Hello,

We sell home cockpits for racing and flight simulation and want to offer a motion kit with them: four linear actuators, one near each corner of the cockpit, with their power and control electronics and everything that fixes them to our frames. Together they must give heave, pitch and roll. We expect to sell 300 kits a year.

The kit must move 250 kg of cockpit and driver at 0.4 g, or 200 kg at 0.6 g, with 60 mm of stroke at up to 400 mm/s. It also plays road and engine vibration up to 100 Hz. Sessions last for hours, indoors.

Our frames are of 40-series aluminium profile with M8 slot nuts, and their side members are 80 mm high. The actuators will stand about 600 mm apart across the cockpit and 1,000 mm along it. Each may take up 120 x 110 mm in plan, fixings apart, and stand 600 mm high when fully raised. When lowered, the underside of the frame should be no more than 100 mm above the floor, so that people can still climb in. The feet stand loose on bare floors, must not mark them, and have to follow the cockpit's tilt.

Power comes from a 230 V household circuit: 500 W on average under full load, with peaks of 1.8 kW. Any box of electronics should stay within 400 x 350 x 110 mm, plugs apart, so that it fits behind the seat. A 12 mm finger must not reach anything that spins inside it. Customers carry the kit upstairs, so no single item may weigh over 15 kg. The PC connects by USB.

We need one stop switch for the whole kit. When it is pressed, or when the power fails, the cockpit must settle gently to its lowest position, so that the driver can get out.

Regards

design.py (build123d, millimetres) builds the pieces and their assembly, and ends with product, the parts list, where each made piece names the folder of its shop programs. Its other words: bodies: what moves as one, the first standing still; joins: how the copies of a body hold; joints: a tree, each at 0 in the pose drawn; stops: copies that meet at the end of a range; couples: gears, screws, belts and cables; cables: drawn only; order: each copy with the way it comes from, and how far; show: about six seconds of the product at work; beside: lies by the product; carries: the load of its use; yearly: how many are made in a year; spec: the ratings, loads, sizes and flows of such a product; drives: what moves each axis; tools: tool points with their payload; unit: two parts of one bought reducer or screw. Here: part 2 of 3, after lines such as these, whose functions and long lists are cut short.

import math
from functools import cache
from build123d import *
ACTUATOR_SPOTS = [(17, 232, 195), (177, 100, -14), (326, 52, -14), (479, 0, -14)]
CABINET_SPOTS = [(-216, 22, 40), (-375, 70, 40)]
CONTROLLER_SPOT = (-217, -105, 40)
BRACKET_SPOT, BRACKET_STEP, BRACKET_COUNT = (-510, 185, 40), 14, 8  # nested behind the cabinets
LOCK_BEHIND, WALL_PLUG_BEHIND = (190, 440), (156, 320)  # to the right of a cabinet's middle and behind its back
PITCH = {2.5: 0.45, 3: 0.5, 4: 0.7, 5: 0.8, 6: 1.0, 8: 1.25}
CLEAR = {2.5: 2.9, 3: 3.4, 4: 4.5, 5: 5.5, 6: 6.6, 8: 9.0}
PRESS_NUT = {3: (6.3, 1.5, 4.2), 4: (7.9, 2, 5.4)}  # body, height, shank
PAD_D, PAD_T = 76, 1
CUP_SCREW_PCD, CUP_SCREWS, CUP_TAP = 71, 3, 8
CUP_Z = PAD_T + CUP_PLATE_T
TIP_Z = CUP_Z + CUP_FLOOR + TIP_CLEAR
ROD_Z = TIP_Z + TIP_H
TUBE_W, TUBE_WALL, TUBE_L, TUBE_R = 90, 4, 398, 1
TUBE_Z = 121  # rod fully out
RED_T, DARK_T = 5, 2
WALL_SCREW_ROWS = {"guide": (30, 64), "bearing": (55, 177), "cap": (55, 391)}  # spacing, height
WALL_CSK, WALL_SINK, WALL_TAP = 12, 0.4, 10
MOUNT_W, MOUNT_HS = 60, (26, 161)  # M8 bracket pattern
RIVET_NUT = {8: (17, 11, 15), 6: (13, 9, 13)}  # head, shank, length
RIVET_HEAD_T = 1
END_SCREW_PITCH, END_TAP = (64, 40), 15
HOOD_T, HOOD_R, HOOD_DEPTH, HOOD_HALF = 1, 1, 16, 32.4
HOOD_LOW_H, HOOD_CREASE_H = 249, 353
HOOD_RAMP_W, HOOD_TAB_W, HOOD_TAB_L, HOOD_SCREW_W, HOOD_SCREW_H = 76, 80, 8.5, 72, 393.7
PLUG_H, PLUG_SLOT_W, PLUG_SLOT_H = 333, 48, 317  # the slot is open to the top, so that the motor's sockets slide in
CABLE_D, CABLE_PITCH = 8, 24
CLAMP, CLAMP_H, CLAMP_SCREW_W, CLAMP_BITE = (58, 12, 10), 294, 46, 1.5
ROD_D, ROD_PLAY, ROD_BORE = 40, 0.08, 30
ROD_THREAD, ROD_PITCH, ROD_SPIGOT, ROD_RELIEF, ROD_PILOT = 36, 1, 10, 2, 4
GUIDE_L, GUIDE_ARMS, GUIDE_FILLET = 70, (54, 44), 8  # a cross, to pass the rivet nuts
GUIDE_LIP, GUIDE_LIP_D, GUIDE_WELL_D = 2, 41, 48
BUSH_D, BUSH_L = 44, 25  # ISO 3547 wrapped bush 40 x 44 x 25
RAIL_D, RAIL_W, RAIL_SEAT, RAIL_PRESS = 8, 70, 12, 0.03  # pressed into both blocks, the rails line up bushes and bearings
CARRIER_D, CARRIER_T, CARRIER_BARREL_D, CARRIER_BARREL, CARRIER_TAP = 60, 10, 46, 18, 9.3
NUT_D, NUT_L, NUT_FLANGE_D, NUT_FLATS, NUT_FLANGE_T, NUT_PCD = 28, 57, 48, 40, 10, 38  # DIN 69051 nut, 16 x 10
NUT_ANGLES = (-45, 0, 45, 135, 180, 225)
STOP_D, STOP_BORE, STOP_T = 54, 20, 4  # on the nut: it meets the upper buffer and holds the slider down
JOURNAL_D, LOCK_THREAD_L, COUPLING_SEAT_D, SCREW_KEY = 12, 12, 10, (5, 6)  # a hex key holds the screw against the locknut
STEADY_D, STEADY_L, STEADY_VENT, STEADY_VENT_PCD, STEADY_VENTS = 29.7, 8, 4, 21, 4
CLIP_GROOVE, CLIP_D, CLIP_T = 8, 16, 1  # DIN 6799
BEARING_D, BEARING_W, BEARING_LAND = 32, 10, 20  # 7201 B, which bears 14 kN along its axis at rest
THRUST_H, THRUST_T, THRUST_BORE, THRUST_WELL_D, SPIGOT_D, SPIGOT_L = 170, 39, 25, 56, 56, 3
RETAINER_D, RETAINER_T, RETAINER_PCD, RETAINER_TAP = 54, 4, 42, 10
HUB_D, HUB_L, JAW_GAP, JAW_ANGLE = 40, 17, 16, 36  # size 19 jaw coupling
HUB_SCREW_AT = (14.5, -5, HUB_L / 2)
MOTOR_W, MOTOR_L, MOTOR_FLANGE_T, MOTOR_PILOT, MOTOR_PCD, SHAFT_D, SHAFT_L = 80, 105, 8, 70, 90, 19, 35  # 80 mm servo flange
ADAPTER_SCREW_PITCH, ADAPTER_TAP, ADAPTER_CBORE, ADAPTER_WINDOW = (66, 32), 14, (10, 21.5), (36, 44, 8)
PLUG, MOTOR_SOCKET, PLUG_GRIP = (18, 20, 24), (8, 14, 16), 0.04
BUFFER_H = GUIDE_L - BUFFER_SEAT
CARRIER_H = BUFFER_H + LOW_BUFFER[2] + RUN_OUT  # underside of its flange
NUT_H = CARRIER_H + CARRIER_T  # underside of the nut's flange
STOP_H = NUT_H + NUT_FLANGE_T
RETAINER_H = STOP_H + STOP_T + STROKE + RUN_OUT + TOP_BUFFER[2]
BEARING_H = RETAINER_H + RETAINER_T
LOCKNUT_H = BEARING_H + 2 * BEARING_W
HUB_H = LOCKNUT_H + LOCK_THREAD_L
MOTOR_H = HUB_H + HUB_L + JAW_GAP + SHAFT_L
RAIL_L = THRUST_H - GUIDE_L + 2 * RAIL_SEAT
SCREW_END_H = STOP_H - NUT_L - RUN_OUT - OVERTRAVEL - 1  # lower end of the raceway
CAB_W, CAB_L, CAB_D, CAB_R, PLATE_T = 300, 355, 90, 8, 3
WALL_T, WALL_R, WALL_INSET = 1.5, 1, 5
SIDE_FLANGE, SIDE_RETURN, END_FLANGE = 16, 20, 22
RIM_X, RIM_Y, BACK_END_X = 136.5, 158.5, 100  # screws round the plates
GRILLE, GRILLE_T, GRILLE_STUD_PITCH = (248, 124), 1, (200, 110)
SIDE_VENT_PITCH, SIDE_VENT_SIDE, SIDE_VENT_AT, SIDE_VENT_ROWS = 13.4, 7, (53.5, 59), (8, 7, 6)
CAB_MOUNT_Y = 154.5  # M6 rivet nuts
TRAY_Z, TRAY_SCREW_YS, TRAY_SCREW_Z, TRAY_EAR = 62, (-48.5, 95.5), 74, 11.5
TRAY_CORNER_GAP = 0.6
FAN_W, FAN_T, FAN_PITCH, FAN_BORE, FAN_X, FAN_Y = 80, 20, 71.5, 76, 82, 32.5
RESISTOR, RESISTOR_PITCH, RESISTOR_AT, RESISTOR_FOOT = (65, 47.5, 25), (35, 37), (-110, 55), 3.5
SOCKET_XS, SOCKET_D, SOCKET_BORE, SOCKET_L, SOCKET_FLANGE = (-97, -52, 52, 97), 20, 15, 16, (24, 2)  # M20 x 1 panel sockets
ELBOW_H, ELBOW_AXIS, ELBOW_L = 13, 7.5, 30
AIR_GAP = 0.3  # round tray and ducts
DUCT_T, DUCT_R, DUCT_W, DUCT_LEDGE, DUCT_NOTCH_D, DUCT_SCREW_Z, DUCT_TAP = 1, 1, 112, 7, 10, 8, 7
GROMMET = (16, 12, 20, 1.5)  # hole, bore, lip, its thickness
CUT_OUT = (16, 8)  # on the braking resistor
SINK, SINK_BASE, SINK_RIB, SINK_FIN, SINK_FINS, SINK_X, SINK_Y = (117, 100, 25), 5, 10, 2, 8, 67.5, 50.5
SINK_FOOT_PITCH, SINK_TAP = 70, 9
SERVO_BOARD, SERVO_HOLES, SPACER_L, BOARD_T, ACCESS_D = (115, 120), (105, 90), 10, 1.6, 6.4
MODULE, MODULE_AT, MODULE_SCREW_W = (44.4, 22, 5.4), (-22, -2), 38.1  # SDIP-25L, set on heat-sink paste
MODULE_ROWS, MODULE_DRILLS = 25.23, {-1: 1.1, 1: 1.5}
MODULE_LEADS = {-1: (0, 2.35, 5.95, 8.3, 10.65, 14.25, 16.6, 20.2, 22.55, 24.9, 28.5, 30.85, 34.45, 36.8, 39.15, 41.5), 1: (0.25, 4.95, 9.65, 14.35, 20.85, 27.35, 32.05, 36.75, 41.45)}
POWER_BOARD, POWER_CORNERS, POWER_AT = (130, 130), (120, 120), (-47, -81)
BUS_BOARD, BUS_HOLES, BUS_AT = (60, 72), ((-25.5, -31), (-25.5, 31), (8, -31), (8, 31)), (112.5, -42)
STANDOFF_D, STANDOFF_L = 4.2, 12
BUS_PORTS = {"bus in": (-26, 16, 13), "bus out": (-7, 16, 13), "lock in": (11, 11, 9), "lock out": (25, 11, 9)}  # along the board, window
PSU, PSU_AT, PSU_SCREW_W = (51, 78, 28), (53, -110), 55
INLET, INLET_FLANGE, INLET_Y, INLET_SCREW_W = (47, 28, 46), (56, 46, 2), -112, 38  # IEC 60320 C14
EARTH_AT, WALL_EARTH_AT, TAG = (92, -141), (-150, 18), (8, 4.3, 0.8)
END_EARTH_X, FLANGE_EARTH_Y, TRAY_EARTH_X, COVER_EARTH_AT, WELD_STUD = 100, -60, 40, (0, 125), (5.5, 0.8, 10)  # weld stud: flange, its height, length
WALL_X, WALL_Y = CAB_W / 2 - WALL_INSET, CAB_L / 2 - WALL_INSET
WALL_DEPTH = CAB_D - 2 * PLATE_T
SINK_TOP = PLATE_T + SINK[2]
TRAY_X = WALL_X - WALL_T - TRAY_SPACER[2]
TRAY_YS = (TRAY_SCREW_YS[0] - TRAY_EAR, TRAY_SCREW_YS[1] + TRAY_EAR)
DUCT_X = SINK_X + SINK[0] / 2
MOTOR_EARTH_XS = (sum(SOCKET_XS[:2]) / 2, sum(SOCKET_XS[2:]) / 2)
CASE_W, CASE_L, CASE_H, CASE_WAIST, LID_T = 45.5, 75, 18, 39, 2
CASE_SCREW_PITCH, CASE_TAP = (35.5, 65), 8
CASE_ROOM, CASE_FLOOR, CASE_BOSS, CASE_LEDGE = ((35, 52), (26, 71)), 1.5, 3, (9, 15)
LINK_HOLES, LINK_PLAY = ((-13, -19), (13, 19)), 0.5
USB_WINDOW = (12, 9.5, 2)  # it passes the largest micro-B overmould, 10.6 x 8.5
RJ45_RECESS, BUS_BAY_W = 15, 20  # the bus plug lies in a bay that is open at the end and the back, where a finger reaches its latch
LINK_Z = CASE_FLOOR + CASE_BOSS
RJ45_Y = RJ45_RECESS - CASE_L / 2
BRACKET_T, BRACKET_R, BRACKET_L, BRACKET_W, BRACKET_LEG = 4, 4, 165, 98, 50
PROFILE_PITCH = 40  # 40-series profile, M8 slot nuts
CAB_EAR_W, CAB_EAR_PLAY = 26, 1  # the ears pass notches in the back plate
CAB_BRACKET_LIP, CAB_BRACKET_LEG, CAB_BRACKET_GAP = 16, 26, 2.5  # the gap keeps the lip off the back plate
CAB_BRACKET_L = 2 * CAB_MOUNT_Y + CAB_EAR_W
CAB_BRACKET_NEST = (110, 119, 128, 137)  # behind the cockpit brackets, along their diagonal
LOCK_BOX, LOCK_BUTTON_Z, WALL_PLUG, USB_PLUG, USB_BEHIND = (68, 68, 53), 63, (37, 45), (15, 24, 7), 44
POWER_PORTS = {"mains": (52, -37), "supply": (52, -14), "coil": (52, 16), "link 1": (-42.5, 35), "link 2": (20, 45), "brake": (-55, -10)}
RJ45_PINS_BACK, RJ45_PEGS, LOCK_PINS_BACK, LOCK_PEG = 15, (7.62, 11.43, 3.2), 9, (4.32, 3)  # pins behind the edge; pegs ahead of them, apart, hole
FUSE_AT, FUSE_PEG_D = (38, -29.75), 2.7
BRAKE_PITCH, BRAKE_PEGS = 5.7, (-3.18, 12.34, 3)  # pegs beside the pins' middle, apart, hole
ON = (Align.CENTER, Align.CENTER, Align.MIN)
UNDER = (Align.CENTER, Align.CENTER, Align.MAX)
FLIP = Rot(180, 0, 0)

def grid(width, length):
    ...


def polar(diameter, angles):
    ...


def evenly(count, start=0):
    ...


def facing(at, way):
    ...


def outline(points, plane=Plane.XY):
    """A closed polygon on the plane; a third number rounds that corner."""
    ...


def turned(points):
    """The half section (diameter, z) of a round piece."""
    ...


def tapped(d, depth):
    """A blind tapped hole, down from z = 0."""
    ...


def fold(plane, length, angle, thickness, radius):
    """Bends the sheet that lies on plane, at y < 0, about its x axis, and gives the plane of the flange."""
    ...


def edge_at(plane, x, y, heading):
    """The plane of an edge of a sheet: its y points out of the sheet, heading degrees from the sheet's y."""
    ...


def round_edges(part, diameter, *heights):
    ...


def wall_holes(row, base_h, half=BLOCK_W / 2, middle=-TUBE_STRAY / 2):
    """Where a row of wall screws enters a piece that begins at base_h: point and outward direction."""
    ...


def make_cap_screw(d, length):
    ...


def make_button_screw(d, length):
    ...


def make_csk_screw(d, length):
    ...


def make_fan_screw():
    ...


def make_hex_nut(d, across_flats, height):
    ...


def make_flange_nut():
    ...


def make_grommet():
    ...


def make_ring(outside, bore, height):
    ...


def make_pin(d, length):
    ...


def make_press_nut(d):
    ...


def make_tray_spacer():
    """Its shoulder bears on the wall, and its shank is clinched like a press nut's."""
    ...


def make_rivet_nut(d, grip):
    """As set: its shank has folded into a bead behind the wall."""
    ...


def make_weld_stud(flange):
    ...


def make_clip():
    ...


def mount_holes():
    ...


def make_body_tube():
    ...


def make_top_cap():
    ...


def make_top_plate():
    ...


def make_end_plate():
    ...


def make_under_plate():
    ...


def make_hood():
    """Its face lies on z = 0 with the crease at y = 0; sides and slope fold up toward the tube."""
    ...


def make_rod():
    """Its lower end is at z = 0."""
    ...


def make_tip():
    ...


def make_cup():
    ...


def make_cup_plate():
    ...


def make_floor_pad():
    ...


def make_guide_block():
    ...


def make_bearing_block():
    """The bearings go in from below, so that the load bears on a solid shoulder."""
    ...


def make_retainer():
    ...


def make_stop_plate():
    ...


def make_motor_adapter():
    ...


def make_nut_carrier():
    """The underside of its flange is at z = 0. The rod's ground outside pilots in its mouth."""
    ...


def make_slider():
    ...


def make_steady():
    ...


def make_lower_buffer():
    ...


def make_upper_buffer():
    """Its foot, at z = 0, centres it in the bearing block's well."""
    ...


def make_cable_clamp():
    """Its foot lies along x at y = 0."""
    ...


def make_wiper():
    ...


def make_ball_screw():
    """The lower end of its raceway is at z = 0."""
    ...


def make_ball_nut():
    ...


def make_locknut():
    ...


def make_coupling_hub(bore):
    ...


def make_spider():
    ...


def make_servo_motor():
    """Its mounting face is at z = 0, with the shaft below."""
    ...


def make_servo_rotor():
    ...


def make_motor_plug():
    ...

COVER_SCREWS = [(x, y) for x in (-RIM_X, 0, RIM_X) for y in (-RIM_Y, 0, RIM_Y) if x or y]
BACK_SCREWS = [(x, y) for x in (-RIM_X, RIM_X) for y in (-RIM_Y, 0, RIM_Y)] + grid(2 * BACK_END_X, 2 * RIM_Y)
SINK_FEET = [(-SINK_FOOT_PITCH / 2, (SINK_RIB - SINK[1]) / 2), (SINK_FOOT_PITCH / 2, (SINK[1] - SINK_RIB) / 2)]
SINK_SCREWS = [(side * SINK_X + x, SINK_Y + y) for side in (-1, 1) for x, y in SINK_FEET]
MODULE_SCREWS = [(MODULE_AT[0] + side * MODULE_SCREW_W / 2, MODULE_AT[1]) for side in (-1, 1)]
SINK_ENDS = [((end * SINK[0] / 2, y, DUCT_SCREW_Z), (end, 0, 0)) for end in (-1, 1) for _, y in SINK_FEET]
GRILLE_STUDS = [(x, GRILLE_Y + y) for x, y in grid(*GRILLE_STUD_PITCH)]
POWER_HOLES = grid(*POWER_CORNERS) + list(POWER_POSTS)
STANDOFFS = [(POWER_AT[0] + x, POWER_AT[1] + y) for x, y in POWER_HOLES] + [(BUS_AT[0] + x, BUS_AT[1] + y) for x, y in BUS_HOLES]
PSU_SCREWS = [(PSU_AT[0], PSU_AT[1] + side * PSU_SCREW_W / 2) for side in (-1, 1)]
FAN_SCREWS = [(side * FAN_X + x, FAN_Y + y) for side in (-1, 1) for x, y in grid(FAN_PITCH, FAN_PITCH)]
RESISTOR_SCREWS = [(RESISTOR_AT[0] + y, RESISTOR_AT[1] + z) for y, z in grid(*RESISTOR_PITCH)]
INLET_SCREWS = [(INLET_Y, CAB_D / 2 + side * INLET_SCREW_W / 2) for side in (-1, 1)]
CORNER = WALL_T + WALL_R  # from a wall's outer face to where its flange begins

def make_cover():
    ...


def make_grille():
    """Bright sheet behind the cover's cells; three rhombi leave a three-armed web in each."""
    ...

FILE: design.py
def make_back_plate():
    with BuildPart() as plate:
        with BuildSketch():
            RectangleRounded(CAB_W, CAB_L, CAB_R)
            with Locations(*grid(CAB_W, 2 * CAB_MOUNT_Y)):
                Rectangle(2 * WALL_INSET - RIVET_HEAD_T, CAB_EAR_W + 2 * CAB_EAR_PLAY, mode=Mode.SUBTRACT)  # for the brackets' ears
            for places, d in ((BACK_SCREWS + SINK_SCREWS, CLEAR[4]), (PSU_SCREWS, CLEAR[3]), (STANDOFFS, STANDOFF_D), ([EARTH_AT], 4)):
                with Locations(*places):
                    Circle(d / 2, mode=Mode.SUBTRACT)
        extrude(amount=PLATE_T)
    return plate.part


def wall_flange(plane, length, width, nuts, studs=(), wider=0):
    """Folds a flange with holes for press nuts and studs, given along it and from the wall's outer face. Wider ends close a corner."""
    flange = fold(plane, length, 90, WALL_T, WALL_R)
    end = [(length / 2, 0), *[(length / 2 + wider, 2)] * (wider > 0), (length / 2 + wider, width - CORNER, 2)]
    with BuildSketch() as sketch:
        add(outline(end + [(-x, *rest) for x, *rest in reversed(end)]))
        for places, d in ((nuts, PRESS_NUT[4][2]), (studs, 4)):
            for x, v in places:
                with Locations((x, v - CORNER)):
                    Circle(d / 2, mode=Mode.SUBTRACT)
    extrude(flange * sketch.sketch, amount=WALL_T, dir=flange.z_dir)


def side_vents():
    """Triangles in three strips: y and z in the cabinet, and the way that each points."""
    strip, spots = SIDE_VENT_PITCH * math.sqrt(3) / 2, []
    for k, count in enumerate(SIDE_VENT_ROWS):
        for n, third, way in ((count, 1, -90), (count - 1, 2, 90)):
            spots += [(SIDE_VENT_AT[0] + (i - (n - 1) / 2) * SIDE_VENT_PITCH, SIDE_VENT_AT[1] - strip * (k + third / 3), way) for i in range(n)]
    return spots


def side_wall(hand):
    """Its outer face lies on z = 0; hand is 1 for the left wall and -1 for the right."""
    at = lambda y, z: (hand * y, z - CAB_D / 2)
    long, deep = WALL_Y - CORNER, WALL_DEPTH / 2 - CORNER
    with BuildPart() as wall:
        with BuildSketch():
            Rectangle(2 * long, 2 * deep)
            with Locations(*grid(2 * long, 2 * deep)):
                Rectangle(3, 3, mode=Mode.SUBTRACT)  # corner reliefs
            with Locations(*[Pos(at(y, z)) * Rot(0, 0, way) for y, z, way in side_vents()]):
                RegularPolygon(SIDE_VENT_SIDE / math.sqrt(3), 3, mode=Mode.SUBTRACT)
            with Locations((-CAB_MOUNT_Y, 0), (CAB_MOUNT_Y, 0)):
                Circle(RIVET_NUT[6][1] / 2, mode=Mode.SUBTRACT)
            with Locations(*[at(y, TRAY_SCREW_Z) for y in TRAY_SCREW_YS]):
                Circle(PRESS_NUT[4][2] / 2, mode=Mode.SUBTRACT)
            if hand > 0:
                with Locations(*[at(*p) for p in RESISTOR_SCREWS]):
                    Circle(CLEAR[4] / 2, mode=Mode.SUBTRACT)
            else:  # inlet, earth stud, bus and lock sockets
                with Locations(at(INLET_Y, CAB_D / 2)):
                    RectangleRounded(INLET[0] + 0.6, INLET[1] + 0.6, 1, mode=Mode.SUBTRACT)
                with Locations(at(*WALL_EARTH_AT)):
                    Circle(4 / 2, mode=Mode.SUBTRACT)
                with Locations(*[at(*p) for p in INLET_SCREWS]):
                    Circle(PRESS_NUT[3][2] / 2, mode=Mode.SUBTRACT)
                for y, width, height in BUS_PORTS.values():
                    with Locations(at(BUS_AT[1] + y, STANDOFF_L + 1 + height / 2)):
                        RectangleRounded(width, height, 1, mode=Mode.SUBTRACT)
        extrude(amount=WALL_T)
        for way in (-1, 1):
            studs = [(-FLANGE_EARTH_Y, WALL_X - RIM_X)] if hand > 0 > way else []  # in the left wall's back flange
            wall_flange(edge_at(Plane.XY, 0, way * deep, 90 - 90 * way), 2 * long - 3, SIDE_FLANGE, [(y, WALL_X - RIM_X) for y in (-RIM_Y, 0, RIM_Y)], studs)
            end, neck, full = fold(edge_at(Plane.XY, way * long, 0, -90 * way), 2 * deep - 3, 90, WALL_T, WALL_R), deep - 1.5, WALL_DEPTH / 2 - 0.3
            extrude(outline([(-neck, 0), (neck, 0), (full, 2), (full, SIDE_RETURN - CORNER), (-full, SIDE_RETURN - CORNER), (-full, 2)], end), amount=WALL_T, dir=end.z_dir)
    return wall.part


def make_left_wall():
    return side_wall(1)


def make_right_wall():
    return side_wall(-1)


def end_wall(sockets=(), studs=()):
    length, deep = 2 * (WALL_X - SIDE_RETURN) - 0.6, WALL_DEPTH / 2 - CORNER
    with BuildPart() as wall:
        with BuildSketch():
            Rectangle(length, 2 * deep)
            with Locations(*[(x, WALL_EARTH_AT[1] - CAB_D / 2) for x in (-END_EARTH_X, *studs)]):
                Circle(4 / 2, mode=Mode.SUBTRACT)  # earth studs
            for x in sockets:
                with Locations((x, 0)):
                    Circle(SOCKET_D / 2 + 0.2, mode=Mode.SUBTRACT)
        extrude(amount=WALL_T)
        wall_flange(edge_at(Plane.XY, 0, deep, 0), length, END_FLANGE, [(0, WALL_Y - RIM_Y)])
        wall_flange(edge_at(Plane.XY, 0, -deep, 180), length, END_FLANGE, [(x, WALL_Y - RIM_Y) for x in (-BACK_END_X, BACK_END_X)])
    return wall.part


def make_top_wall():
    return end_wall(SOCKET_XS, MOTOR_EARTH_XS)


def make_bottom_wall():
    return end_wall()


def make_fan_tray():
    """A pan whose rim reaches the cover, so that the fans draw only outside air."""
    half, middle, long = TRAY_X - CORNER, sum(TRAY_YS) / 2, (TRAY_YS[1] - TRAY_YS[0]) / 2 - CORNER
    height, level = CAB_D - PLATE_T - AIR_GAP - TRAY_Z, TRAY_SCREW_Z - TRAY_Z
    with BuildPart() as tray:
        with BuildSketch():
            with Locations((0, middle)):
                Rectangle(2 * half, 2 * long)
                with Locations(*grid(2 * half, 2 * long)):
                    Rectangle(3, 3, mode=Mode.SUBTRACT)  # corner reliefs
            with Locations((-FAN_X, FAN_Y), (FAN_X, FAN_Y)):
                Circle(FAN_BORE / 2, mode=Mode.SUBTRACT)
            with Locations(*FAN_SCREWS):
                Circle(CLEAR[5] / 2, mode=Mode.SUBTRACT)
            with Locations((0, FAN_Y)):
                Circle(GROMMET[0] / 2, mode=Mode.SUBTRACT)
        extrude(amount=WALL_T)
        for way in (-1, 1):
            wall_flange(edge_at(Plane.XY, way * half, middle, -90 * way), 2 * long - 3, height, [(y - middle, level) for y in TRAY_SCREW_YS], wider=1.5 + CORNER)
            wall_flange(edge_at(Plane.XY, 0, middle + way * long, 90 - 90 * way), 2 * half - 3, height, [], [(TRAY_EARTH_X, level)] * (way > 0), 1.5 + WALL_R - TRAY_CORNER_GAP)
    return tray.part


def make_air_duct():
    """It lies on a heat sink's outer end, with y toward the cover. Two flanges reach the side wall, and the tray rests on its ledge."""
    t, r, corner = DUCT_T, DUCT_R, DUCT_T + DUCT_R
    half, low, top = DUCT_W / 2 - corner, PLATE_T + WALL_T + AIR_GAP, TRAY_Z - corner
    mouth, fins, reach = SINK[1] / 2 - SINK_RIB, SINK_TOP - SINK_BASE, WALL_X - WALL_T - AIR_GAP - DUCT_X - corner
    middle, neck, high = (low + top - 1.5) / 2, half - 1.5, CAB_D - low
    with BuildPart() as duct:
        with BuildSketch():
            side = [(mouth, fins, 1), (mouth, low), (half, low), (half, top - 1.5), (neck, top - 1.5), (neck, top)]
            add(outline(side + [(-x, *rest) for x, *rest in reversed(side)]))
            with Locations(*[(y, PLATE_T + DUCT_SCREW_Z) for _, y in SINK_FEET]):
                Circle(CLEAR[3] / 2, mode=Mode.SUBTRACT)
        extrude(amount=t)
        for hand in (-1, 1):
            flange = fold(edge_at(Plane.XY, hand * half, middle, -90 * hand), 2 * (middle - low), 90, t, r)
            edge = [(low, 0), (top - 1.5, 0), (top - 1.5, 0.5), (high, 0.5), (high, reach, 2), (low, reach, 2)]
            extrude(outline([(hand * (middle - y), *rest) for y, *rest in edge], flange), amount=t, dir=flange.z_dir)
        with BuildSketch(fold(edge_at(Plane.XY, 0, top, 0), 2 * neck, -90, t, r)):
            Rectangle(2 * neck, DUCT_LEDGE, align=(Align.CENTER, Align.MIN))
            with Locations(*[(hand * (FAN_Y + y - SINK_Y), DUCT_X - r - FAN_X - x) for hand in (-1, 1) for x, y in grid(FAN_PITCH, FAN_PITCH) if x > 0]):
                Circle(DUCT_NOTCH_D / 2, mode=Mode.SUBTRACT)  # the fan screws' heads locate the tray in these notches
        extrude(amount=t)
    return duct.part


def sink_section():
    """Ribs and fins stand on the back plate, which closes the ducts."""
    width, height = SINK[1:]
    gap = (width - 2 * SINK_RIB - SINK_FINS * SINK_FIN) / (SINK_FINS + 1)
    points = [(-width / 2, 0)]
    for k in range(SINK_FINS + 1):
        y = SINK_RIB - width / 2 + k * (gap + SINK_FIN)
        points += [(y, 0), (y, height - SINK_BASE), (y + gap, height - SINK_BASE), (y + gap, 0)]
    return points + [(width / 2, 0), (width / 2, height), (-width / 2, height)]


def make_heat_sink():
    with BuildPart() as sink:
        extrude(outline(sink_section(), Plane.YZ), amount=SINK[0] / 2, both=True)
        with Locations(*[(*p, SINK[2]) for p in grid(*SERVO_HOLES)]):
            add(tapped(3, SINK_TAP), mode=Mode.SUBTRACT)
        with Locations(*[(*p, SINK[2]) for p in MODULE_SCREWS]):
            Hole(3 / 2, SINK_BASE)
        with Locations(*[Pos(p) * FLIP for p in SINK_FEET]):
            add(tapped(4, SINK_TAP), mode=Mode.SUBTRACT)
        with Locations(*[facing(*hole) for hole in SINK_ENDS]):
            add(tapped(3, DUCT_TAP), mode=Mode.SUBTRACT)
    return sink.part


def bare_board(plan, holes):
    with BuildPart() as board:
        with BuildSketch():
            add(plan)
            for x, y, d in holes:
                with Locations((x, y)):
                    Circle(d / 2, mode=Mode.SUBTRACT)
        extrude(amount=BOARD_T)
    return board.part


def board_plan(size):
    return outline([(*p, 2) for p in grid(*size)])


def module_leads():
    """Each lead's x in the module, and its side."""
    return [(x - MODULE_LEADS[-1][-1] / 2, side) for side, places in MODULE_LEADS.items() for x in places]


def make_servo_board():
    leads = [(MODULE_AT[0] + x, MODULE_AT[1] + side * MODULE_ROWS / 2, MODULE_DRILLS[side]) for x, side in module_leads()]
    return bare_board(board_plan(SERVO_BOARD), [(*p, 3.2) for p in grid(*SERVO_HOLES)] + [(*p, ACCESS_D) for p in MODULE_SCREWS] + leads)


def make_power_board():
    (x, y), (beside, apart, d) = POWER_PORTS["brake"], BRAKE_PEGS
    pegs = [(*FUSE_AT, FUSE_PEG_D)] + [(x + side * apart / 2, y + beside, d) for side in (-1, 1)]
    return bare_board(board_plan(POWER_BOARD), [(*p, 3.2) for p in POWER_HOLES] + pegs)


def make_bus_board():
    edge, (ahead, apart, d) = BUS_BOARD[0] / 2, RJ45_PEGS
    pegs = [(edge - RJ45_PINS_BACK + ahead, BUS_PORTS[port][0] + side * apart / 2, d) for port in ("bus in", "bus out") for side in (-1, 1)]
    pegs += [(edge - LOCK_PINS_BACK + LOCK_PEG[0], BUS_PORTS[port][0], LOCK_PEG[1]) for port in ("lock in", "lock out")]
    return bare_board(board_plan(BUS_BOARD), [(*p, 3.2) for p in BUS_HOLES] + pegs)


def make_power_module():
    """Its cooling face is at z = 0; two rows of leads rise to the board."""
    length, width, height = MODULE
    with BuildPart() as module:
        Box(length, width, height, align=ON)
        with Locations((-MODULE_SCREW_W / 2, 0), (MODULE_SCREW_W / 2, 0)):
            Hole(CLEAR[3] / 2)
        for side, drill in MODULE_DRILLS.items():
            with BuildPart(mode=Mode.PRIVATE) as lead:
                Box(0.7, 0.5, SPACER_L, align=ON)
                Box(drill + 0.5, 0.5, SPACER_L - 3, align=ON)  # shoulder under the board
                with Locations((0, -side * (MODULE_ROWS - width) / 4)):
                    Box(1, (MODULE_ROWS - width) / 2, 0.5, align=ON)
            with Locations(*[(x, side * MODULE_ROWS / 2, 3) for x, row in module_leads() if row == side]):
                add(lead.part)
    return module.part


def make_spacer():
    with BuildPart() as spacer:
        with BuildSketch():
            RegularPolygon(5.5 / 2, 6, major_radius=False)
        extrude(amount=SPACER_L)
        Cylinder(3 / 2, 6, align=UNDER)
        with Locations((0, 0, SPACER_L)):
            Hole(3 / 2, 7)
    return spacer.part


def make_fan():
    with BuildPart() as fan:
        with BuildSketch():
            RectangleRounded(FAN_W, FAN_W, 4)
            Circle(FAN_BORE / 2, mode=Mode.SUBTRACT)
            with Locations(*grid(FAN_PITCH, FAN_PITCH)):
                Circle(3.8 / 2, mode=Mode.SUBTRACT)
        extrude(amount=FAN_T)
        Cylinder(16, 3, align=ON)
        with Locations(Rot(0, 0, 45), Rot(0, 0, -45)):
            Box(FAN_BORE + 1, 3, 2.5, align=ON)
    return fan.part


def make_impeller():
    with BuildPart() as impeller:
        Cylinder(16, FAN_T - 4, align=ON)
        with Locations(*[Rot(0, 0, a) * Pos(25.5, 0, (FAN_T - 4) / 2) * Rot(40, 0, 0) for a in evenly(7)]):
            Box(21.5, 17, 1)
    return impeller.part


def make_resistor():
    length, width, height = RESISTOR
    with BuildPart() as resistor:
        Box(length, width, RESISTOR_FOOT, align=ON)
        Box(length, 20, height, align=ON)
        with Locations(*[(0, 0, z) for z in (12, 16, 20, 24)]):
            Box(length, 26, 2)
        with Locations(Pos(0, 0, 13) * Rot(0, 90, 0)):
            Cylinder(2, length + 18)
        with Locations((0, 0, height)):
            Cylinder(CUT_OUT[0] / 2, CUT_OUT[1], align=ON)
            Cylinder(2, CUT_OUT[1] + 2, align=ON)  # reset button
        with Locations(*grid(*RESISTOR_PITCH)):
            Hole(CLEAR[4] / 2)
    return resistor.part


def make_logic_supply():
    width, length, height = PSU
    with BuildPart() as supply:
        Box(width, length, height, align=ON)
        with Locations((0, length / 2, height)):
            Box(width + 1, 24, 24, mode=Mode.SUBTRACT)  # terminal strip
        with Locations(*[Pos(0, side * PSU_SCREW_W / 2) * FLIP for side in (-1, 1)]):
            Hole(3 / 2, 6)
    return supply.part


def make_inlet():
    """Its flange stands on z = 0: socket, fuse drawer and switch; the filter lies behind."""
    with BuildPart() as inlet:
        Box(*INLET, align=UNDER)
        with BuildSketch():
            RectangleRounded(*INLET_FLANGE[:2], 4)
            with Locations((0, -INLET_SCREW_W / 2), (0, INLET_SCREW_W / 2)):
                Circle(CLEAR[3] / 2, mode=Mode.SUBTRACT)
        extrude(amount=INLET_FLANGE[2])
        with Locations((-15, 0, INLET_FLANGE[2])):
            Box(11, 20, 3, align=ON)
        extrude(c13_section(), amount=-16, mode=Mode.SUBTRACT)
    return inlet.part


def c13_section(grip=0):
    half = 12 + grip / 2
    return outline([(3, -half), (15, -half), (20, -7), (20, 7), (15, half), (3, half)], Plane.XY.offset(INLET_FLANGE[2]))


def make_mains_plug():
    with BuildPart() as plug:
        extrude(c13_section(PLUG_GRIP), amount=-16)
        with Locations((11.5, 0, INLET_FLANGE[2])):
            Box(21, 28, 18, align=ON)
        fillet(plug.faces().sort_by(Axis.Z)[-1].edges(), 3)
    return plug.part


def make_wall_plug():
    d, length = WALL_PLUG
    with BuildPart() as plug:
        revolve(turned([(0, 0), (d, 0), (d, 20), (16, length), (0, length)]), Axis.Z)
        with Locations((-9.5, 0), (9.5, 0)):
            Cylinder(2.4, 19, align=UNDER)
    return plug.part


def make_panel_socket():
    flange, thickness = SOCKET_FLANGE
    with BuildPart() as socket:
        revolve(turned([(0, -SOCKET_L), (SOCKET_D, -SOCKET_L), (SOCKET_D, 0), (flange, 0), (flange, thickness), (SOCKET_BORE, thickness), (SOCKET_BORE, -8), (0, -8)]), Axis.Z)
        with Locations((0, SOCKET_BORE / 2, -8)):
            Box(2, 2, 8 + thickness, align=ON)  # key
    return socket.part


def make_elbow_plug():
    """Its cable leaves toward -y."""
    with BuildPart() as plug:
        with BuildSketch():
            Circle((SOCKET_BORE + PLUG_GRIP) / 2)
            with Locations((0, SOCKET_BORE / 2)):
                Rectangle(2, 2, mode=Mode.SUBTRACT)
        extrude(amount=-8 - SOCKET_FLANGE[1])
        Cylinder(SOCKET_D / 2, ELBOW_H, align=ON)
        fillet(round_edges(plug, SOCKET_D, ELBOW_H), 4)
        with Locations(Pos(0, 0, ELBOW_AXIS) * Rot(90, 0, 0)):
            Cylinder(CABLE_D / 2 + 1, ELBOW_L, align=ON)
    return plug.part


# ================================================================ Controller
def case_outline():
    x, y, waist = CASE_W / 2, CASE_L / 2, CASE_WAIST / 2
    upper = [(waist, y - 14, 14), (x, y - 7, 6), (x, y, 4.5)]
    upper += [(-a, b, r) for a, b, r in reversed(upper)]
    return outline(upper + [(a, -b, r) for a, b, r in reversed(upper)])


def case_room(play=0):
    (wide, short), (narrow, long) = [(w / 2 - play, l / 2 - play) for w, l in CASE_ROOM]
    upper = [(wide, short, 3.2 - play), (narrow, short, 1 + play), (narrow, long, 3.2 - play)]
    upper += [(-a, b, r) for a, b, r in reversed(upper)]
    return outline(upper + [(a, -b, r) for a, b, r in reversed(upper)])


def case_well():
    """The room under the board; two ledges stay for its screws."""
    (wide, short), (narrow, long) = [(w / 2, l / 2) for w, l in CASE_ROOM]
    x, y = CASE_LEDGE
    half = [(narrow, -long, 3.2), (narrow, -short, 1), (wide, -short, 3.2), (wide, y, 3.2), (x, y, 3), (x, long, 3.2)]
    return outline(half + [(-a, -b, r) for a, b, r in half])


def bus_bay():
    return outline([(x, y - CASE_L / 2, 3.5) for x, y in grid(BUS_BAY_W, 2 * (RJ45_RECESS - LINK_PLAY))])


def make_controller_case():
    with BuildPart() as case:
        extrude(case_outline(), amount=CASE_H, dir=(0, 0, 1))
        extrude(Pos(0, 0, LINK_Z) * case_room(), amount=CASE_H, dir=(0, 0, 1), mode=Mode.SUBTRACT)
        extrude(Pos(0, 0, CASE_FLOOR) * case_well(), amount=CASE_BOSS, dir=(0, 0, 1), mode=Mode.SUBTRACT)
        with Locations(*LINK_HOLES):
            Hole(2.5 / 2)
        extrude(bus_bay(), amount=CASE_H, dir=(0, 0, 1), mode=Mode.SUBTRACT)
        with BuildSketch(Plane.XZ.offset(-CASE_L / 2)):
            with Locations((0, LINK_Z + BOARD_T + 1.3)):
                RectangleRounded(*USB_WINDOW)
        extrude(amount=4, mode=Mode.SUBTRACT)
        with Locations(*[(*p, CASE_H) for p in grid(*CASE_SCREW_PITCH)]):
            add(tapped(3, CASE_TAP), mode=Mode.SUBTRACT)
    return case.part


def make_controller_lid():
    with BuildPart() as lid:
        with BuildSketch():
            add(case_outline())
            with Locations(*grid(*CASE_SCREW_PITCH)):
                Circle(CLEAR[3] / 2, mode=Mode.SUBTRACT)
        extrude(amount=LID_T)
    return lid.part


def make_link_board():
    ahead, apart, d = RJ45_PEGS
    plan = split(case_room(LINK_PLAY), Plane((0, RJ45_Y, 0), z_dir=(0, 1, 0)))
    return bare_board(plan, [(*p, 2.7) for p in LINK_HOLES] + [(side * apart / 2, RJ45_Y + RJ45_PINS_BACK - ahead, d) for side in (-1, 1)])


# ================================================================ Loose pieces of the kit
def make_bracket():
    """The leg that bolts to the actuator lies on z = 0."""
    corner, pitch = BRACKET_T + BRACKET_R, MOUNT_HS[1] - MOUNT_HS[0]
    half, wide, leg = BRACKET_L / 2, BRACKET_W - corner, BRACKET_LEG - corner
    with BuildPart() as bracket:
        with BuildSketch():
            add(outline([(-half, 0), (-half, -wide, 5), (half, -wide, 5), (half, 0)]))
            with Locations((0, TUBE_W / 2 - wide)):
                with Locations(*grid(pitch, MOUNT_W)):
                    Circle(CLEAR[8] / 2, mode=Mode.SUBTRACT)
                with GridLocations(26, 0, 3, 1):
                    SlotOverall(60, 8, rotation=45, mode=Mode.SUBTRACT)
        extrude(amount=BRACKET_T)
        with BuildSketch(fold(Plane.XY, BRACKET_L, 90, BRACKET_T, BRACKET_R)):
            add(outline([(-half, 0), (half, 0), (half, leg, 5), (-half, leg, 5)]))
            with Locations((0, leg - 18)):
                with GridLocations(PROFILE_PITCH, 0, 4, 1):
                    SlotOverall(20, CLEAR[8], mode=Mode.SUBTRACT)
        extrude(amount=BRACKET_T)
    return bracket.part


def make_cabinet_bracket():
    """The leg whose two ears bolt to a cabinet's side lies on z = 0."""
    corner, half = BRACKET_T + BRACKET_R, CAB_BRACKET_L / 2
    lip, leg, inner = CAB_BRACKET_LIP - corner, CAB_BRACKET_LEG - corner, half - CAB_EAR_W
    nut = lip + CAB_BRACKET_GAP + CAB_D / 2
    top = nut + CAB_EAR_W / 2
    ear = [(inner, -lip, 2), (inner, -top, 5), (half, -top, 5), (half, 0)]
    with BuildPart() as bracket:
        with BuildSketch():
            add(outline(ear + [(-x, *rest) for x, *rest in reversed(ear)]))
            with Locations((-CAB_MOUNT_Y, -nut), (CAB_MOUNT_Y, -nut)):
                Circle(CLEAR[6] / 2, mode=Mode.SUBTRACT)
        extrude(amount=BRACKET_T)
        with BuildSketch(fold(Plane.XY, CAB_BRACKET_L, 90, BRACKET_T, BRACKET_R)):
            add(outline([(-half, 0), (half, 0), (half, leg, 5), (-half, leg, 5)]))
            with Locations((0, leg / 2)):
                with GridLocations(PROFILE_PITCH, 0, 8, 1):
                    SlotOverall(20, CLEAR[8], mode=Mode.SUBTRACT)
        extrude(amount=BRACKET_T)
    return bracket.part


def make_usb_plug():
    """Type A; its lead enters at y = 0."""
    with BuildPart() as plug:
        Box(*USB_PLUG, align=(Align.CENTER, Align.MIN, Align.CENTER))
        fillet(plug.edges().filter_by(Axis.Y), 2)
        Box(12, USB_PLUG[1] + 12, 4.5, align=(Align.CENTER, Align.MIN, Align.CENTER))
    return plug.part


def make_lock_box():
    with BuildPart() as box:
        Box(*LOCK_BOX, align=ON)
        fillet(box.edges().filter_by(Axis.Z), 6)
        Cylinder(14, LOCK_BUTTON_Z, align=ON)
    return box.part


def make_lock_button():
    with BuildPart() as button:
        revolve(turned([(0, 0), (22, 0), (22, 8), (40, 8), (40, 19, 6), (0, 21)]), Axis.Z)
    return button.part


# ================================================================ Places
ACTUATORS = [Pos(x, y) * Rot(0, 0, turn) for x, y, turn in ACTUATOR_SPOTS]
CABINETS = [Pos(x, y) * Rot(0, 0, turn) * Pos(0, CAB_D, CAB_L / 2) * Rot(90, 0, 0) for x, y, turn in CABINET_SPOTS]
CONTROLLER = Pos(CONTROLLER_SPOT[:2]) * Rot(0, 0, CONTROLLER_SPOT[2]) * Pos(0, CASE_H + LID_T, CASE_L / 2) * Rot(90, 0, 0)
USB_PORT = (CONTROLLER * Pos(0, CASE_ROOM[1][1] / 2, LINK_Z + BOARD_T + 1.3)).position
USB_END = Vector(USB_PORT.X, USB_PORT.Y + USB_BEHIND, USB_PLUG[2] / 2)
LOCK = CABINETS[0] * Pos(LOCK_BEHIND[0], -CAB_L / 2, -LOCK_BEHIND[1]) * Rot(-90, 0, 0)
BRACKETS = [Pos(BRACKET_SPOT[:2]) * Rot(0, 0, BRACKET_SPOT[2]) * Pos(k * BRACKET_STEP, k * BRACKET_STEP, BRACKET_L / 2) * Rot(0, 90, 180) for k in range(BRACKET_COUNT)]
CAB_BRACKETS = [Pos(BRACKET_SPOT[:2]) * Rot(0, 0, BRACKET_SPOT[2]) * Pos(at, at, CAB_BRACKET_L / 2) * Rot(0, 90, 180) for at in CAB_BRACKET_NEST]
WALL_PLUGS = [cabinet * Pos(WALL_PLUG_BEHIND[0], (WALL_PLUG[0] - CAB_L) / 2, -WALL_PLUG_BEHIND[1]) for cabinet in CABINETS]
TUBE = Pos(0, 0, TUBE_Z)
HOOD = TUBE * Plane((TUBE_W / 2 + HOOD_DEPTH, 0, HOOD_CREASE_H), (0, -1, 0), (-1, 0, 0)).location
HUBS = [TUBE * Pos(0, 0, HUB_H), TUBE * Pos(0, 0, HUB_H + 2 * HUB_L + JAW_GAP) * FLIP]
LEFT, RIGHT = (Plane((-hand * WALL_X, 0, CAB_D / 2), (0, hand, 0), (hand, 0, 0)).location for hand in (1, -1))
TOP, BOTTOM = (Plane((0, hand * WALL_Y, CAB_D / 2), (hand, 0, 0), (0, -hand, 0)).location for hand in (1, -1))
STAGES = [Pos(side * SINK_X, SINK_Y) for side in (-1, 1)]
INLET_AT = Plane((WALL_X, INLET_Y, CAB_D / 2), (0, -1, 0), (1, 0, 0)).location
SOCKETS = [Plane((x, WALL_Y, CAB_D / 2), (-1, 0, 0), (0, 1, 0)).location for x in SOCKET_XS]
DUCTS = [Plane((side * DUCT_X, SINK_Y, 0), (0, side, 0), (side, 0, 0)).location for side in (-1, 1)]
EARTHS = [  # each stud's sheet, where it begins, and how far along it the tag lies
    ("Back plate", Pos(*EARTH_AT), PLATE_T),
    ("Right wall", facing((WALL_X, *WALL_EARTH_AT), (-1, 0, 0)), WALL_T),
    ("Bottom wall", facing((END_EARTH_X, -WALL_Y, WALL_EARTH_AT[1]), (0, 1, 0)), WALL_T),
    ("Left wall", Pos(-RIM_X, FLANGE_EARTH_Y, PLATE_T), WALL_T),
    *[("Top wall", facing((x, WALL_Y, WALL_EARTH_AT[1]), (0, -1, 0)), WALL_T) for x in (-END_EARTH_X, *MOTOR_EARTH_XS)],
    ("Fan tray", facing((TRAY_EARTH_X, TRAY_YS[1] - WALL_T, TRAY_SCREW_Z), (0, 1, 0)), WALL_T),
    ("Cover", Pos(*COVER_EARTH_AT, CAB_D - PLATE_T) * FLIP, WELD_STUD[1]),
]
SERVO_Z = SINK_TOP + SPACER_L


def level(h, *spots, turn=Rot(0, 0, 0)):
    """Places in an actuator, at that height above the tube's lower end."""
    return [TUBE * Pos(x, y, h) * turn for x, y in spots or [(0, 0)]]


def on_hood_side(x, width, h):
    return [TUBE * facing((x, y, h), (1, 0, 0)) for y in (-width / 2, width / 2)]


def layer(z, spots, turn=Rot(0, 0, 0)):
    return [Pos(x, y, z) * turn for x, y in spots]


ON_BODY = {
    "Body tube": [TUBE],
    "Rivet nut": [TUBE * facing(*hole) for hole in mount_holes()],
    "Wall screw": [TUBE * facing(*hole) for row in WALL_SCREW_ROWS for hole in wall_holes(row, 0, TUBE_W / 2 - WALL_SINK, 0)],
    "Top cap": level(TUBE_L),
    "Top plate": level(TUBE_L + RED_T),
    "End plate": level(-RED_T),
    "Under plate": level(-RED_T - DARK_T),
    "End screw": level(-RED_T - DARK_T, *grid(*END_SCREW_PITCH), turn=FLIP),
    "Wiper": level(-RED_T),
    "Hood": [HOOD],
    "Hood screw": on_hood_side(TUBE_W / 2 + HOOD_T, HOOD_SCREW_W, HOOD_SCREW_H),
    "Cable clamp": [TUBE * Pos(TUBE_W / 2, 0, CLAMP_H - CLAMP[2] / 2) * Rot(0, 0, -90)],
    "Clamp screw": on_hood_side(TUBE_W / 2 + CLAMP[1], CLAMP_SCREW_W, CLAMP_H),
    "Guide block": [TUBE],
    "Rod bush": level(GUIDE_LIP) + level(GUIDE_LIP + BUSH_L),
    "Lower buffer": level(BUFFER_H),
    "Guide rail": level(GUIDE_L - RAIL_SEAT, *polar(RAIL_W, (0, 180))),
    "Bearing block": level(THRUST_H),
    "Upper buffer": level(RETAINER_H, turn=FLIP),
    "Bearing outer ring": level(BEARING_H + BEARING_W) + level(BEARING_H + BEARING_W, turn=FLIP),
    "Retainer": level(BEARING_H, turn=FLIP),
    "Retainer screw": level(RETAINER_H, *polar(RETAINER_PCD, evenly(4)), turn=FLIP),
    "Motor adapter": level(THRUST_H + THRUST_T),
    "Adapter screw": level(THRUST_H + ADAPTER_CBORE[1], *grid(*ADAPTER_SCREW_PITCH), turn=FLIP),
    "Servo motor": level(MOTOR_H),
    "Motor screw": level(MOTOR_H + MOTOR_FLANGE_T, *polar(MOTOR_PCD, evenly(4, 45))),
    "Power plug": level(PLUG_H, (MOTOR_W / 2, -CABLE_PITCH / 2)),
    "Encoder plug": level(PLUG_H, (MOTOR_W / 2, CABLE_PITCH / 2)),
}
ON_SCREW = {
    "Ball screw": level(SCREW_END_H),
    "Steady": level(SCREW_END_H - STEADY_L),
    "Steady clip": level(SCREW_END_H - STEADY_L - 0.1 - CLIP_T),
    "Bearing inner ring": ON_BODY["Bearing outer ring"],
    "Locknut": level(LOCKNUT_H),
    "Screw hub": HUBS[:1],
    "Motor hub": HUBS[1:],
    "Hub screw": [hub * facing(HUB_SCREW_AT, (0, -1, 0)) for hub in HUBS],
    "Spider": level(HUB_H + HUB_L),
    "Servo rotor": level(MOTOR_H),
}
ON_ROD = {
    "Ball nut": level(NUT_H),
    "Nut screw": level(STOP_H + STOP_T, *polar(NUT_PCD, NUT_ANGLES)),
    "Nut carrier": level(CARRIER_H),
    "Slider": level(NUT_H),
    "Stop plate": level(STOP_H),
    "Rod": [Pos(0, 0, ROD_Z)],
    "Tip": [Pos(0, 0, TIP_Z)],
    "Cup": [Pos(0, 0, CUP_Z)],
    "Cup plate": [Pos(0, 0, PAD_T)],
    "Cup screw": layer(PAD_T, polar(CUP_SCREW_PCD, evenly(CUP_SCREWS)), FLIP),
    "Floor pad": [Pos(0, 0, 0)],
}
IN_ACTUATOR = ON_BODY | ON_SCREW | ON_ROD
IN_CABINET = {
    "Back plate": [Pos(0, 0, 0)],
    "Cover": [Pos(0, 0, CAB_D - PLATE_T)],
    "Grille": [Pos(0, 0, CAB_D - PLATE_T - GRILLE_T)],
    "Grille nut": layer(CAB_D - PLATE_T - GRILLE_T, GRILLE_STUDS, FLIP),
    "Left wall": [LEFT],
    "Right wall": [RIGHT],
    "Top wall": [TOP],
    "Bottom wall": [BOTTOM],
    "Cover screw": layer(CAB_D, COVER_SCREWS),
    "Cover nut": layer(CAB_D - PLATE_T - WALL_T, COVER_SCREWS, FLIP),
    "Back screw": layer(0, BACK_SCREWS, FLIP),
    "Back nut": layer(PLATE_T + WALL_T, BACK_SCREWS),
    "Mounting nut": [wall * Pos(y, 0) * FLIP for wall in (LEFT, RIGHT) for y in (-CAB_MOUNT_Y, CAB_MOUNT_Y)],
    "Fan tray": [Pos(0, 0, TRAY_Z)],
    "Tray screw": [facing((side * WALL_X, y, TRAY_SCREW_Z), (side, 0, 0)) for side in (-1, 1) for y in TRAY_SCREW_YS],
    "Tray spacer": [facing((side * (WALL_X - WALL_T), y, TRAY_SCREW_Z), (-side, 0, 0)) for side in (-1, 1) for y in TRAY_SCREW_YS],
    "Tray nut": [facing((side * (TRAY_X - WALL_T), y, TRAY_SCREW_Z), (-side, 0, 0)) for side in (-1, 1) for y in TRAY_SCREW_YS],
    "Fan": layer(TRAY_Z + WALL_T, [(-FAN_X, FAN_Y), (FAN_X, FAN_Y)]),
    "Impeller": layer(TRAY_Z + WALL_T + 3, [(-FAN_X, FAN_Y), (FAN_X, FAN_Y)]),
    "Fan screw": layer(TRAY_Z, FAN_SCREWS, FLIP),
    "Grommet": [Pos(0, FAN_Y, TRAY_Z)],
    "Air duct": DUCTS,
    "Duct screw": [duct * Pos(y, PLATE_T + DUCT_SCREW_Z, DUCT_T) for duct in DUCTS for _, y in SINK_FEET],
    "Heat sink": [stage * Pos(0, 0, PLATE_T) for stage in STAGES],
    "Sink screw": layer(0, SINK_SCREWS, FLIP),
    "Power module": [stage * Pos(*MODULE_AT, SINK_TOP) for stage in STAGES],
    "Module screw": [stage * at for stage in STAGES for at in layer(SINK_TOP + MODULE[2], MODULE_SCREWS)],

    "Spacer": [stage * at for stage in STAGES for at in layer(SINK_TOP, grid(*SERVO_HOLES))],
    "Servo board": [stage * Pos(0, 0, SERVO_Z) for stage in STAGES],
    "Power board": [Pos(*POWER_AT, STANDOFF_L)],
    "Bus board": [Pos(*BUS_AT, STANDOFF_L)],
    "Standoff": layer(0, STANDOFFS),
    "Board screw": layer(STANDOFF_L + BOARD_T, STANDOFFS) + [stage * at for stage in STAGES for at in layer(SERVO_Z + BOARD_T, grid(*SERVO_HOLES))],
    "Logic supply": [Pos(*PSU_AT, PLATE_T)],
    "Supply screw": layer(0, PSU_SCREWS, FLIP),
    "Braking resistor": [LEFT * Pos(RESISTOR_AT[0], RESISTOR_AT[1] - CAB_D / 2, WALL_T)],
    "Resistor screw": [facing((-WALL_X, y, z), (-1, 0, 0)) for y, z in RESISTOR_SCREWS],
    "Resistor nut": [facing((WALL_T + RESISTOR_FOOT - WALL_X, y, z), (1, 0, 0)) for y, z in RESISTOR_SCREWS],
    "Mains inlet": [INLET_AT],
    "Mains plug": [INLET_AT],
    "Inlet screw": [facing((WALL_X + INLET_FLANGE[2], y, z), (1, 0, 0)) for y, z in INLET_SCREWS],
    "Inlet nut": [facing((WALL_X - WALL_T, y, z), (-1, 0, 0)) for y, z in INLET_SCREWS],
    "Earth stud": [at for sheet, at, seat in EARTHS[:-1]],
    "Weld stud": [EARTHS[-1][1]],
    "Grille stud": layer(CAB_D - PLATE_T, GRILLE_STUDS, FLIP),
    "Earth tag": [at * Pos(0, 0, seat) for sheet, at, seat in EARTHS],
    "Earth nut": [at * Pos(0, 0, seat + TAG[2]) for sheet, at, seat in EARTHS],
    "Motor socket": SOCKETS[0::2],
    "Encoder socket": SOCKETS[1::2],
    "Socket nut": [at * Pos(0, 0, -WALL_T) * FLIP for at in SOCKETS],
    "Motor cable plug": [at * Pos(0, 0, SOCKET_FLANGE[1]) for at in SOCKETS[0::2]],
    "Encoder cable plug": [at * Pos(0, 0, SOCKET_FLANGE[1]) for at in SOCKETS[1::2]],
}


def in_actuators(name, piece):
    return [stand * at * piece for stand in ACTUATORS for at in IN_ACTUATOR[name]]


def in_cabinets(name, piece):
    return [stand * at * piece for stand in CABINETS for at in IN_CABINET[name]]


if __name__ == "__main__":
    assembly = Compound(children=[
        *in_actuators("Body tube", make_body_tube()),  # Body tube
        *in_actuators("Rivet nut", make_rivet_nut(8, TUBE_WALL)),  # Rivet nut
        *in_actuators("Wall screw", make_csk_screw(5, 12)),  # Wall screw
        *in_actuators("Top cap", make_top_cap()),  # Top cap
        *in_actuators("Top plate", make_top_plate()),  # Top plate
        *in_actuators("End plate", make_end_plate()),  # End plate
        *in_actuators("Under plate", make_under_plate()),  # Under plate
        *in_actuators("End screw", make_button_screw(5, 20)),  # End screw
        *in_actuators("Wiper", make_wiper()),  # Wiper
        *in_actuators("Hood", make_hood()),  # Hood
        *in_actuators("Hood screw", make_button_screw(3, 5)),  # Hood screw
        *in_actuators("Cable clamp", make_cable_clamp()),  # Cable clamp
        *in_actuators("Clamp screw", make_button_screw(4, 16)),  # Clamp screw
        *in_actuators("Guide block", make_guide_block()),  # Guide block
        *in_actuators("Rod bush", make_ring(BUSH_D, ROD_D, BUSH_L)),  # Rod bush
        *in_actuators("Lower buffer", make_lower_buffer()),  # Lower buffer
        *in_actuators("Guide rail", make_pin(RAIL_D, RAIL_L)),  # Guide rail
        *in_actuators("Bearing block", make_bearing_block()),  # Bearing block
        *in_actuators("Upper buffer", make_upper_buffer()),  # Upper buffer
        *in_actuators("Bearing outer ring", make_ring(BEARING_D, BEARING_LAND + 0.1, BEARING_W)),  # Bearing outer ring
        *in_actuators("Retainer", make_retainer()),  # Retainer
        *in_actuators("Retainer screw", make_csk_screw(4, 12)),  # Retainer screw
        *in_actuators("Motor adapter", make_motor_adapter()),  # Motor adapter
        *in_actuators("Adapter screw", make_cap_screw(5, 30)),  # Adapter screw
        *in_actuators("Servo motor", make_servo_motor()),  # Servo motor
        *in_actuators("Motor screw", make_cap_screw(6, 20)),  # Motor screw
        *in_actuators("Power plug", make_motor_plug()),  # Power plug
        *in_actuators("Encoder plug", make_motor_plug()),  # Encoder plug
        *in_actuators("Ball screw", make_ball_screw()),  # Ball screw
        *in_actuators("Steady", make_steady()),  # Steady
        *in_actuators("Steady clip", make_clip()),  # Steady clip
        *in_actuators("Bearing inner ring", make_ring(BEARING_LAND, JOURNAL_D, BEARING_W)),  # Bearing inner ring
        *in_actuators("Locknut", make_locknut()),  # Locknut
        *in_actuators("Screw hub", make_coupling_hub(COUPLING_SEAT_D)),  # Screw hub
        *in_actuators("Motor hub", make_coupling_hub(SHAFT_D)),  # Motor hub
        *in_actuators("Hub screw", make_cap_screw(5, 16)),  # Hub screw
        *in_actuators("Spider", make_spider()),  # Spider
        *in_actuators("Servo rotor", make_servo_rotor()),  # Servo rotor
        *in_actuators("Ball nut", make_ball_nut()),  # Ball nut
        *in_actuators("Nut screw", make_csk_screw(5, 22)),  # Nut screw
        *in_actuators("Nut carrier", make_nut_carrier()),  # Nut carrier
        *in_actuators("Slider", make_slider()),  # Slider
        *in_actuators("Stop plate", make_stop_plate()),  # Stop plate
        *in_actuators("Rod", make_rod()),  # Rod
        *in_actuators("Tip", make_tip()),  # Tip
        *in_actuators("Cup", make_cup()),  # Cup
        *in_actuators("Cup plate", make_cup_plate()),  # Cup plate
        *in_actuators("Cup screw", make_csk_screw(3, 10)),  # Cup screw
        *in_actuators("Floor pad", make_floor_pad()),  # Floor pad
        *in_cabinets("Back plate", make_back_plate()),  # Back plate
        *in_cabinets("Cover", make_cover()),  # Cover
        *in_cabinets("Grille", make_grille()),  # Grille
        *in_cabinets("Grille nut", make_flange_nut()),  # Grille nut
        *in_cabinets("Left wall", make_left_wall()),  # Left wall
        *in_cabinets("Right wall", make_right_wall()),  # Right wall
        *in_cabinets("Top wall", make_top_wall()),  # Top wall
        *in_cabinets("Bottom wall", make_bottom_wall()),  # Bottom wall
        *in_cabinets("Cover screw", make_csk_screw(4, 8)),  # Cover screw
        *in_cabinets("Cover nut", make_press_nut(4)),  # Cover nut
        *in_cabinets("Back screw", make_button_screw(4, 8)),  # Back screw
        *in_cabinets("Back nut", make_press_nut(4)),  # Back nut
        *in_cabinets("Mounting nut", make_rivet_nut(6, WALL_T)),  # Mounting nut
        *in_cabinets("Fan tray", make_fan_tray()),  # Fan tray
        *in_cabinets("Tray screw", make_button_screw(4, 25)),  # Tray screw
        *in_cabinets("Tray spacer", make_tray_spacer()),  # Tray spacer
        *in_cabinets("Tray nut", make_press_nut(4)),  # Tray nut
        *in_cabinets("Fan", make_fan()),  # Fan
        *in_cabinets("Impeller", make_impeller()),  # Impeller
        *in_cabinets("Fan screw", make_fan_screw()),  # Fan screw
        *in_cabinets("Grommet", make_grommet()),  # Grommet
        *in_cabinets("Air duct", make_air_duct()),  # Air duct
        *in_cabinets("Duct screw", make_button_screw(3, 6)),  # Duct screw
        *in_cabinets("Heat sink", make_heat_sink()),  # Heat sink
        *in_cabinets("Sink screw", make_button_screw(4, 10)),  # Sink screw
        *in_cabinets("Power module", make_power_module()),  # Power module
        *in_cabinets("Module screw", make_button_screw(3, 10)),  # Module screw
        *in_cabinets("Spacer", make_spacer()),  # Spacer
        *in_cabinets("Servo board", make_servo_board()),  # Servo board
        *in_cabinets("Power board", make_power_board()),  # Power board
        *in_cabinets("Bus board", make_bus_board()),  # Bus board
        *in_cabinets("Standoff", make_ring(STANDOFF_D, 3, STANDOFF_L)),  # Standoff
        *in_cabinets("Board screw", make_button_screw(3, 6)),  # Board screw
        *in_cabinets("Logic supply", make_logic_supply()),  # Logic supply
        *in_cabinets("Supply screw", make_button_screw(3, 6)),  # Supply screw
        *in_cabinets("Braking resistor", make_resistor()),  # Braking resistor
        *in_cabinets("Resistor screw", make_button_screw(4, 10)),  # Resistor screw
        *in_cabinets("Resistor nut", make_flange_nut()),  # Resistor nut
        *in_cabinets("Mains inlet", make_inlet()),  # Mains inlet
        *in_cabinets("Mains plug", make_mains_plug()),  # Mains plug
        *in_cabinets("Inlet screw", make_button_screw(3, 6)),  # Inlet screw
        *in_cabinets("Inlet nut", make_press_nut(3)),  # Inlet nut
        *in_cabinets("Earth stud", make_pin(4, 12)),  # Earth stud
        *in_cabinets("Weld stud", make_weld_stud(TAG[0])),  # Weld stud
        *in_cabinets("Grille stud", make_weld_stud(WELD_STUD[0])),  # Grille stud
        *in_cabinets("Earth tag", make_ring(*TAG)),  # Earth tag
        *in_cabinets("Earth nut", make_hex_nut(4, 7, 5)),  # Earth nut
        *in_cabinets("Motor socket", make_panel_socket()),  # Motor socket
        *in_cabinets("Encoder socket", make_panel_socket()),  # Encoder socket
        *in_cabinets("Socket nut", make_hex_nut(SOCKET_D, 24, 3)),  # Socket nut
        *in_cabinets("Motor cable plug", make_elbow_plug()),  # Motor cable plug
        *in_cabinets("Encoder cable plug", make_elbow_plug()),  # Encoder cable plug
        CONTROLLER * make_controller_case(),  # Controller case-1
        CONTROLLER * Pos(0, 0, CASE_H) * make_controller_lid(),  # Controller lid-1
        CONTROLLER * Pos(0, 0, LINK_Z) * make_link_board(),  # Link board-1
        *[CONTROLLER * at * make_button_screw(3, 8) for at in layer(CASE_H + LID_T, grid(*CASE_SCREW_PITCH))],  # Lid screw
        *[CONTROLLER * at * make_button_screw(2.5, 5) for at in layer(LINK_Z + BOARD_T, LINK_HOLES)],  # Link screw
        Pos(USB_END) * make_usb_plug(),  # USB plug-1
        LOCK * make_lock_box(),  # Lock switch-1
        LOCK * Pos(0, 0, LOCK_BUTTON_Z) * make_lock_button(),  # Lock button-1
        *[at * make_wall_plug() for at in WALL_PLUGS],  # Wall plug
        *[at * make_bracket() for at in BRACKETS],  # Bracket
        *[at * make_cabinet_bracket() for at in CAB_BRACKETS],  # Cabinet bracket
    ])


# ================================================================ Product
def copies(name, unit, *which):
    """Names of a piece's copies in one actuator or cabinet; which picks some of them."""
    count = len((IN_ACTUATOR | IN_CABINET)[name])
    return [f"{name}-{unit * count + k + 1}" for k in which or range(count)]


def one(name, unit, which=0):
    return copies(name, unit, which)[0]


def point(frame, *at):
    return [round(v, 3) for v in (frame * Pos(*at)).position]


def way(frame, *along):
    return [round(v, 6) for v in ((frame * Pos(*along)).position - frame.position).normalized()]


def thread(male, d, pitch, start, end, x=0, y=0):
    return {"male": male, "d": d, "pitch": pitch, "from": [x, y, start], "to": [x, y, end]}


def made(name, material, finish, **more):
    return {name: {"folder": name.lower().replace(" ", "_"), "material": material, "finish": finish, **more}}


def bought(name, what, finish="zinc steel", **more):
    return {name: {"bought": what, "finish": finish, **more}}


BLACK, RED, BLACK_PLASTIC, BLACK_STEEL = "#34383a paint", "#e8140e paint", "#1c1d1f plastic", "blackened steel"
RUBBER, GREY, GREEN = "black rubber", "grey plastic", "#5aa02c plastic"
ALLOY, SHEET_ALLOY, SHEET_STEEL, ACETAL = "aluminium 6061-T6", "aluminium 5052-H32", "steel DC01", "acetal (POM)"
SERVO = "AC servo motor, 80 mm flange, 750 W 220 V 3000 rpm 2.39 Nm 4.4 A, with 17-bit encoder and thermistor"
BALL_SCREW = "ball screw 16 x 10 C7 with preloaded flanged nut, ends machined"
THRUST_BEARING = "angular contact ball bearing 7201 B 2RS, 12 x 32 x 10, of a matched back-to-back pair (DB) with light preload"
FAN = "fan 80 x 80 x 20, 24 V 2 W"
LOCK_SWITCH = "motion-lock stop switch in box, latching, normally closed, 24 V 3 A"
HUB_THREAD = [{"male": False, "d": 5, "pitch": 0.8, "from": [HUB_SCREW_AT[0], 0.75, HUB_SCREW_AT[2]], "to": [HUB_SCREW_AT[0], 13, HUB_SCREW_AT[2]]}]
SOCKET_THREAD = [thread(True, SOCKET_D, 1, 0, -SOCKET_L)]
STUD_THREAD = [thread(True, 4, PITCH[4], *WELD_STUD[1:])]

PIECES = {
    **made("Body tube", "aluminium 6063-T6", BLACK),
    **made("Top cap", ALLOY, RED),
    **made("Top plate", SHEET_ALLOY, BLACK),
    **made("End plate", SHEET_ALLOY, RED),
    **made("Under plate", SHEET_ALLOY, BLACK),
    **made("Hood", SHEET_STEEL, BLACK),
    **made("Cable clamp", ALLOY, "aluminium"),
    **made("Guide block", ALLOY, "aluminium"),
    **made("Bearing block", ALLOY, "aluminium"),
    **made("Retainer", "structural steel S355", "zinc steel"),
    **made("Stop plate", "structural steel S355", "zinc steel"),
    **made("Motor adapter", ALLOY, "aluminium"),
    **made("Nut carrier", ALLOY, "aluminium", threads=[thread(False, ROD_THREAD, ROD_PITCH, ROD_PILOT - CARRIER_BARREL, ROD_PILOT + ROD_SPIGOT + 1 - ROD_RELIEF - CARRIER_BARREL)]),
    **made("Slider", ACETAL, "white plastic"),
    **made("Steady", ACETAL, "white plastic"),
    **made("Lower buffer", "TPU", "#d08a20 plastic"),
    **made("Upper buffer", "TPU", "#d08a20 plastic"),
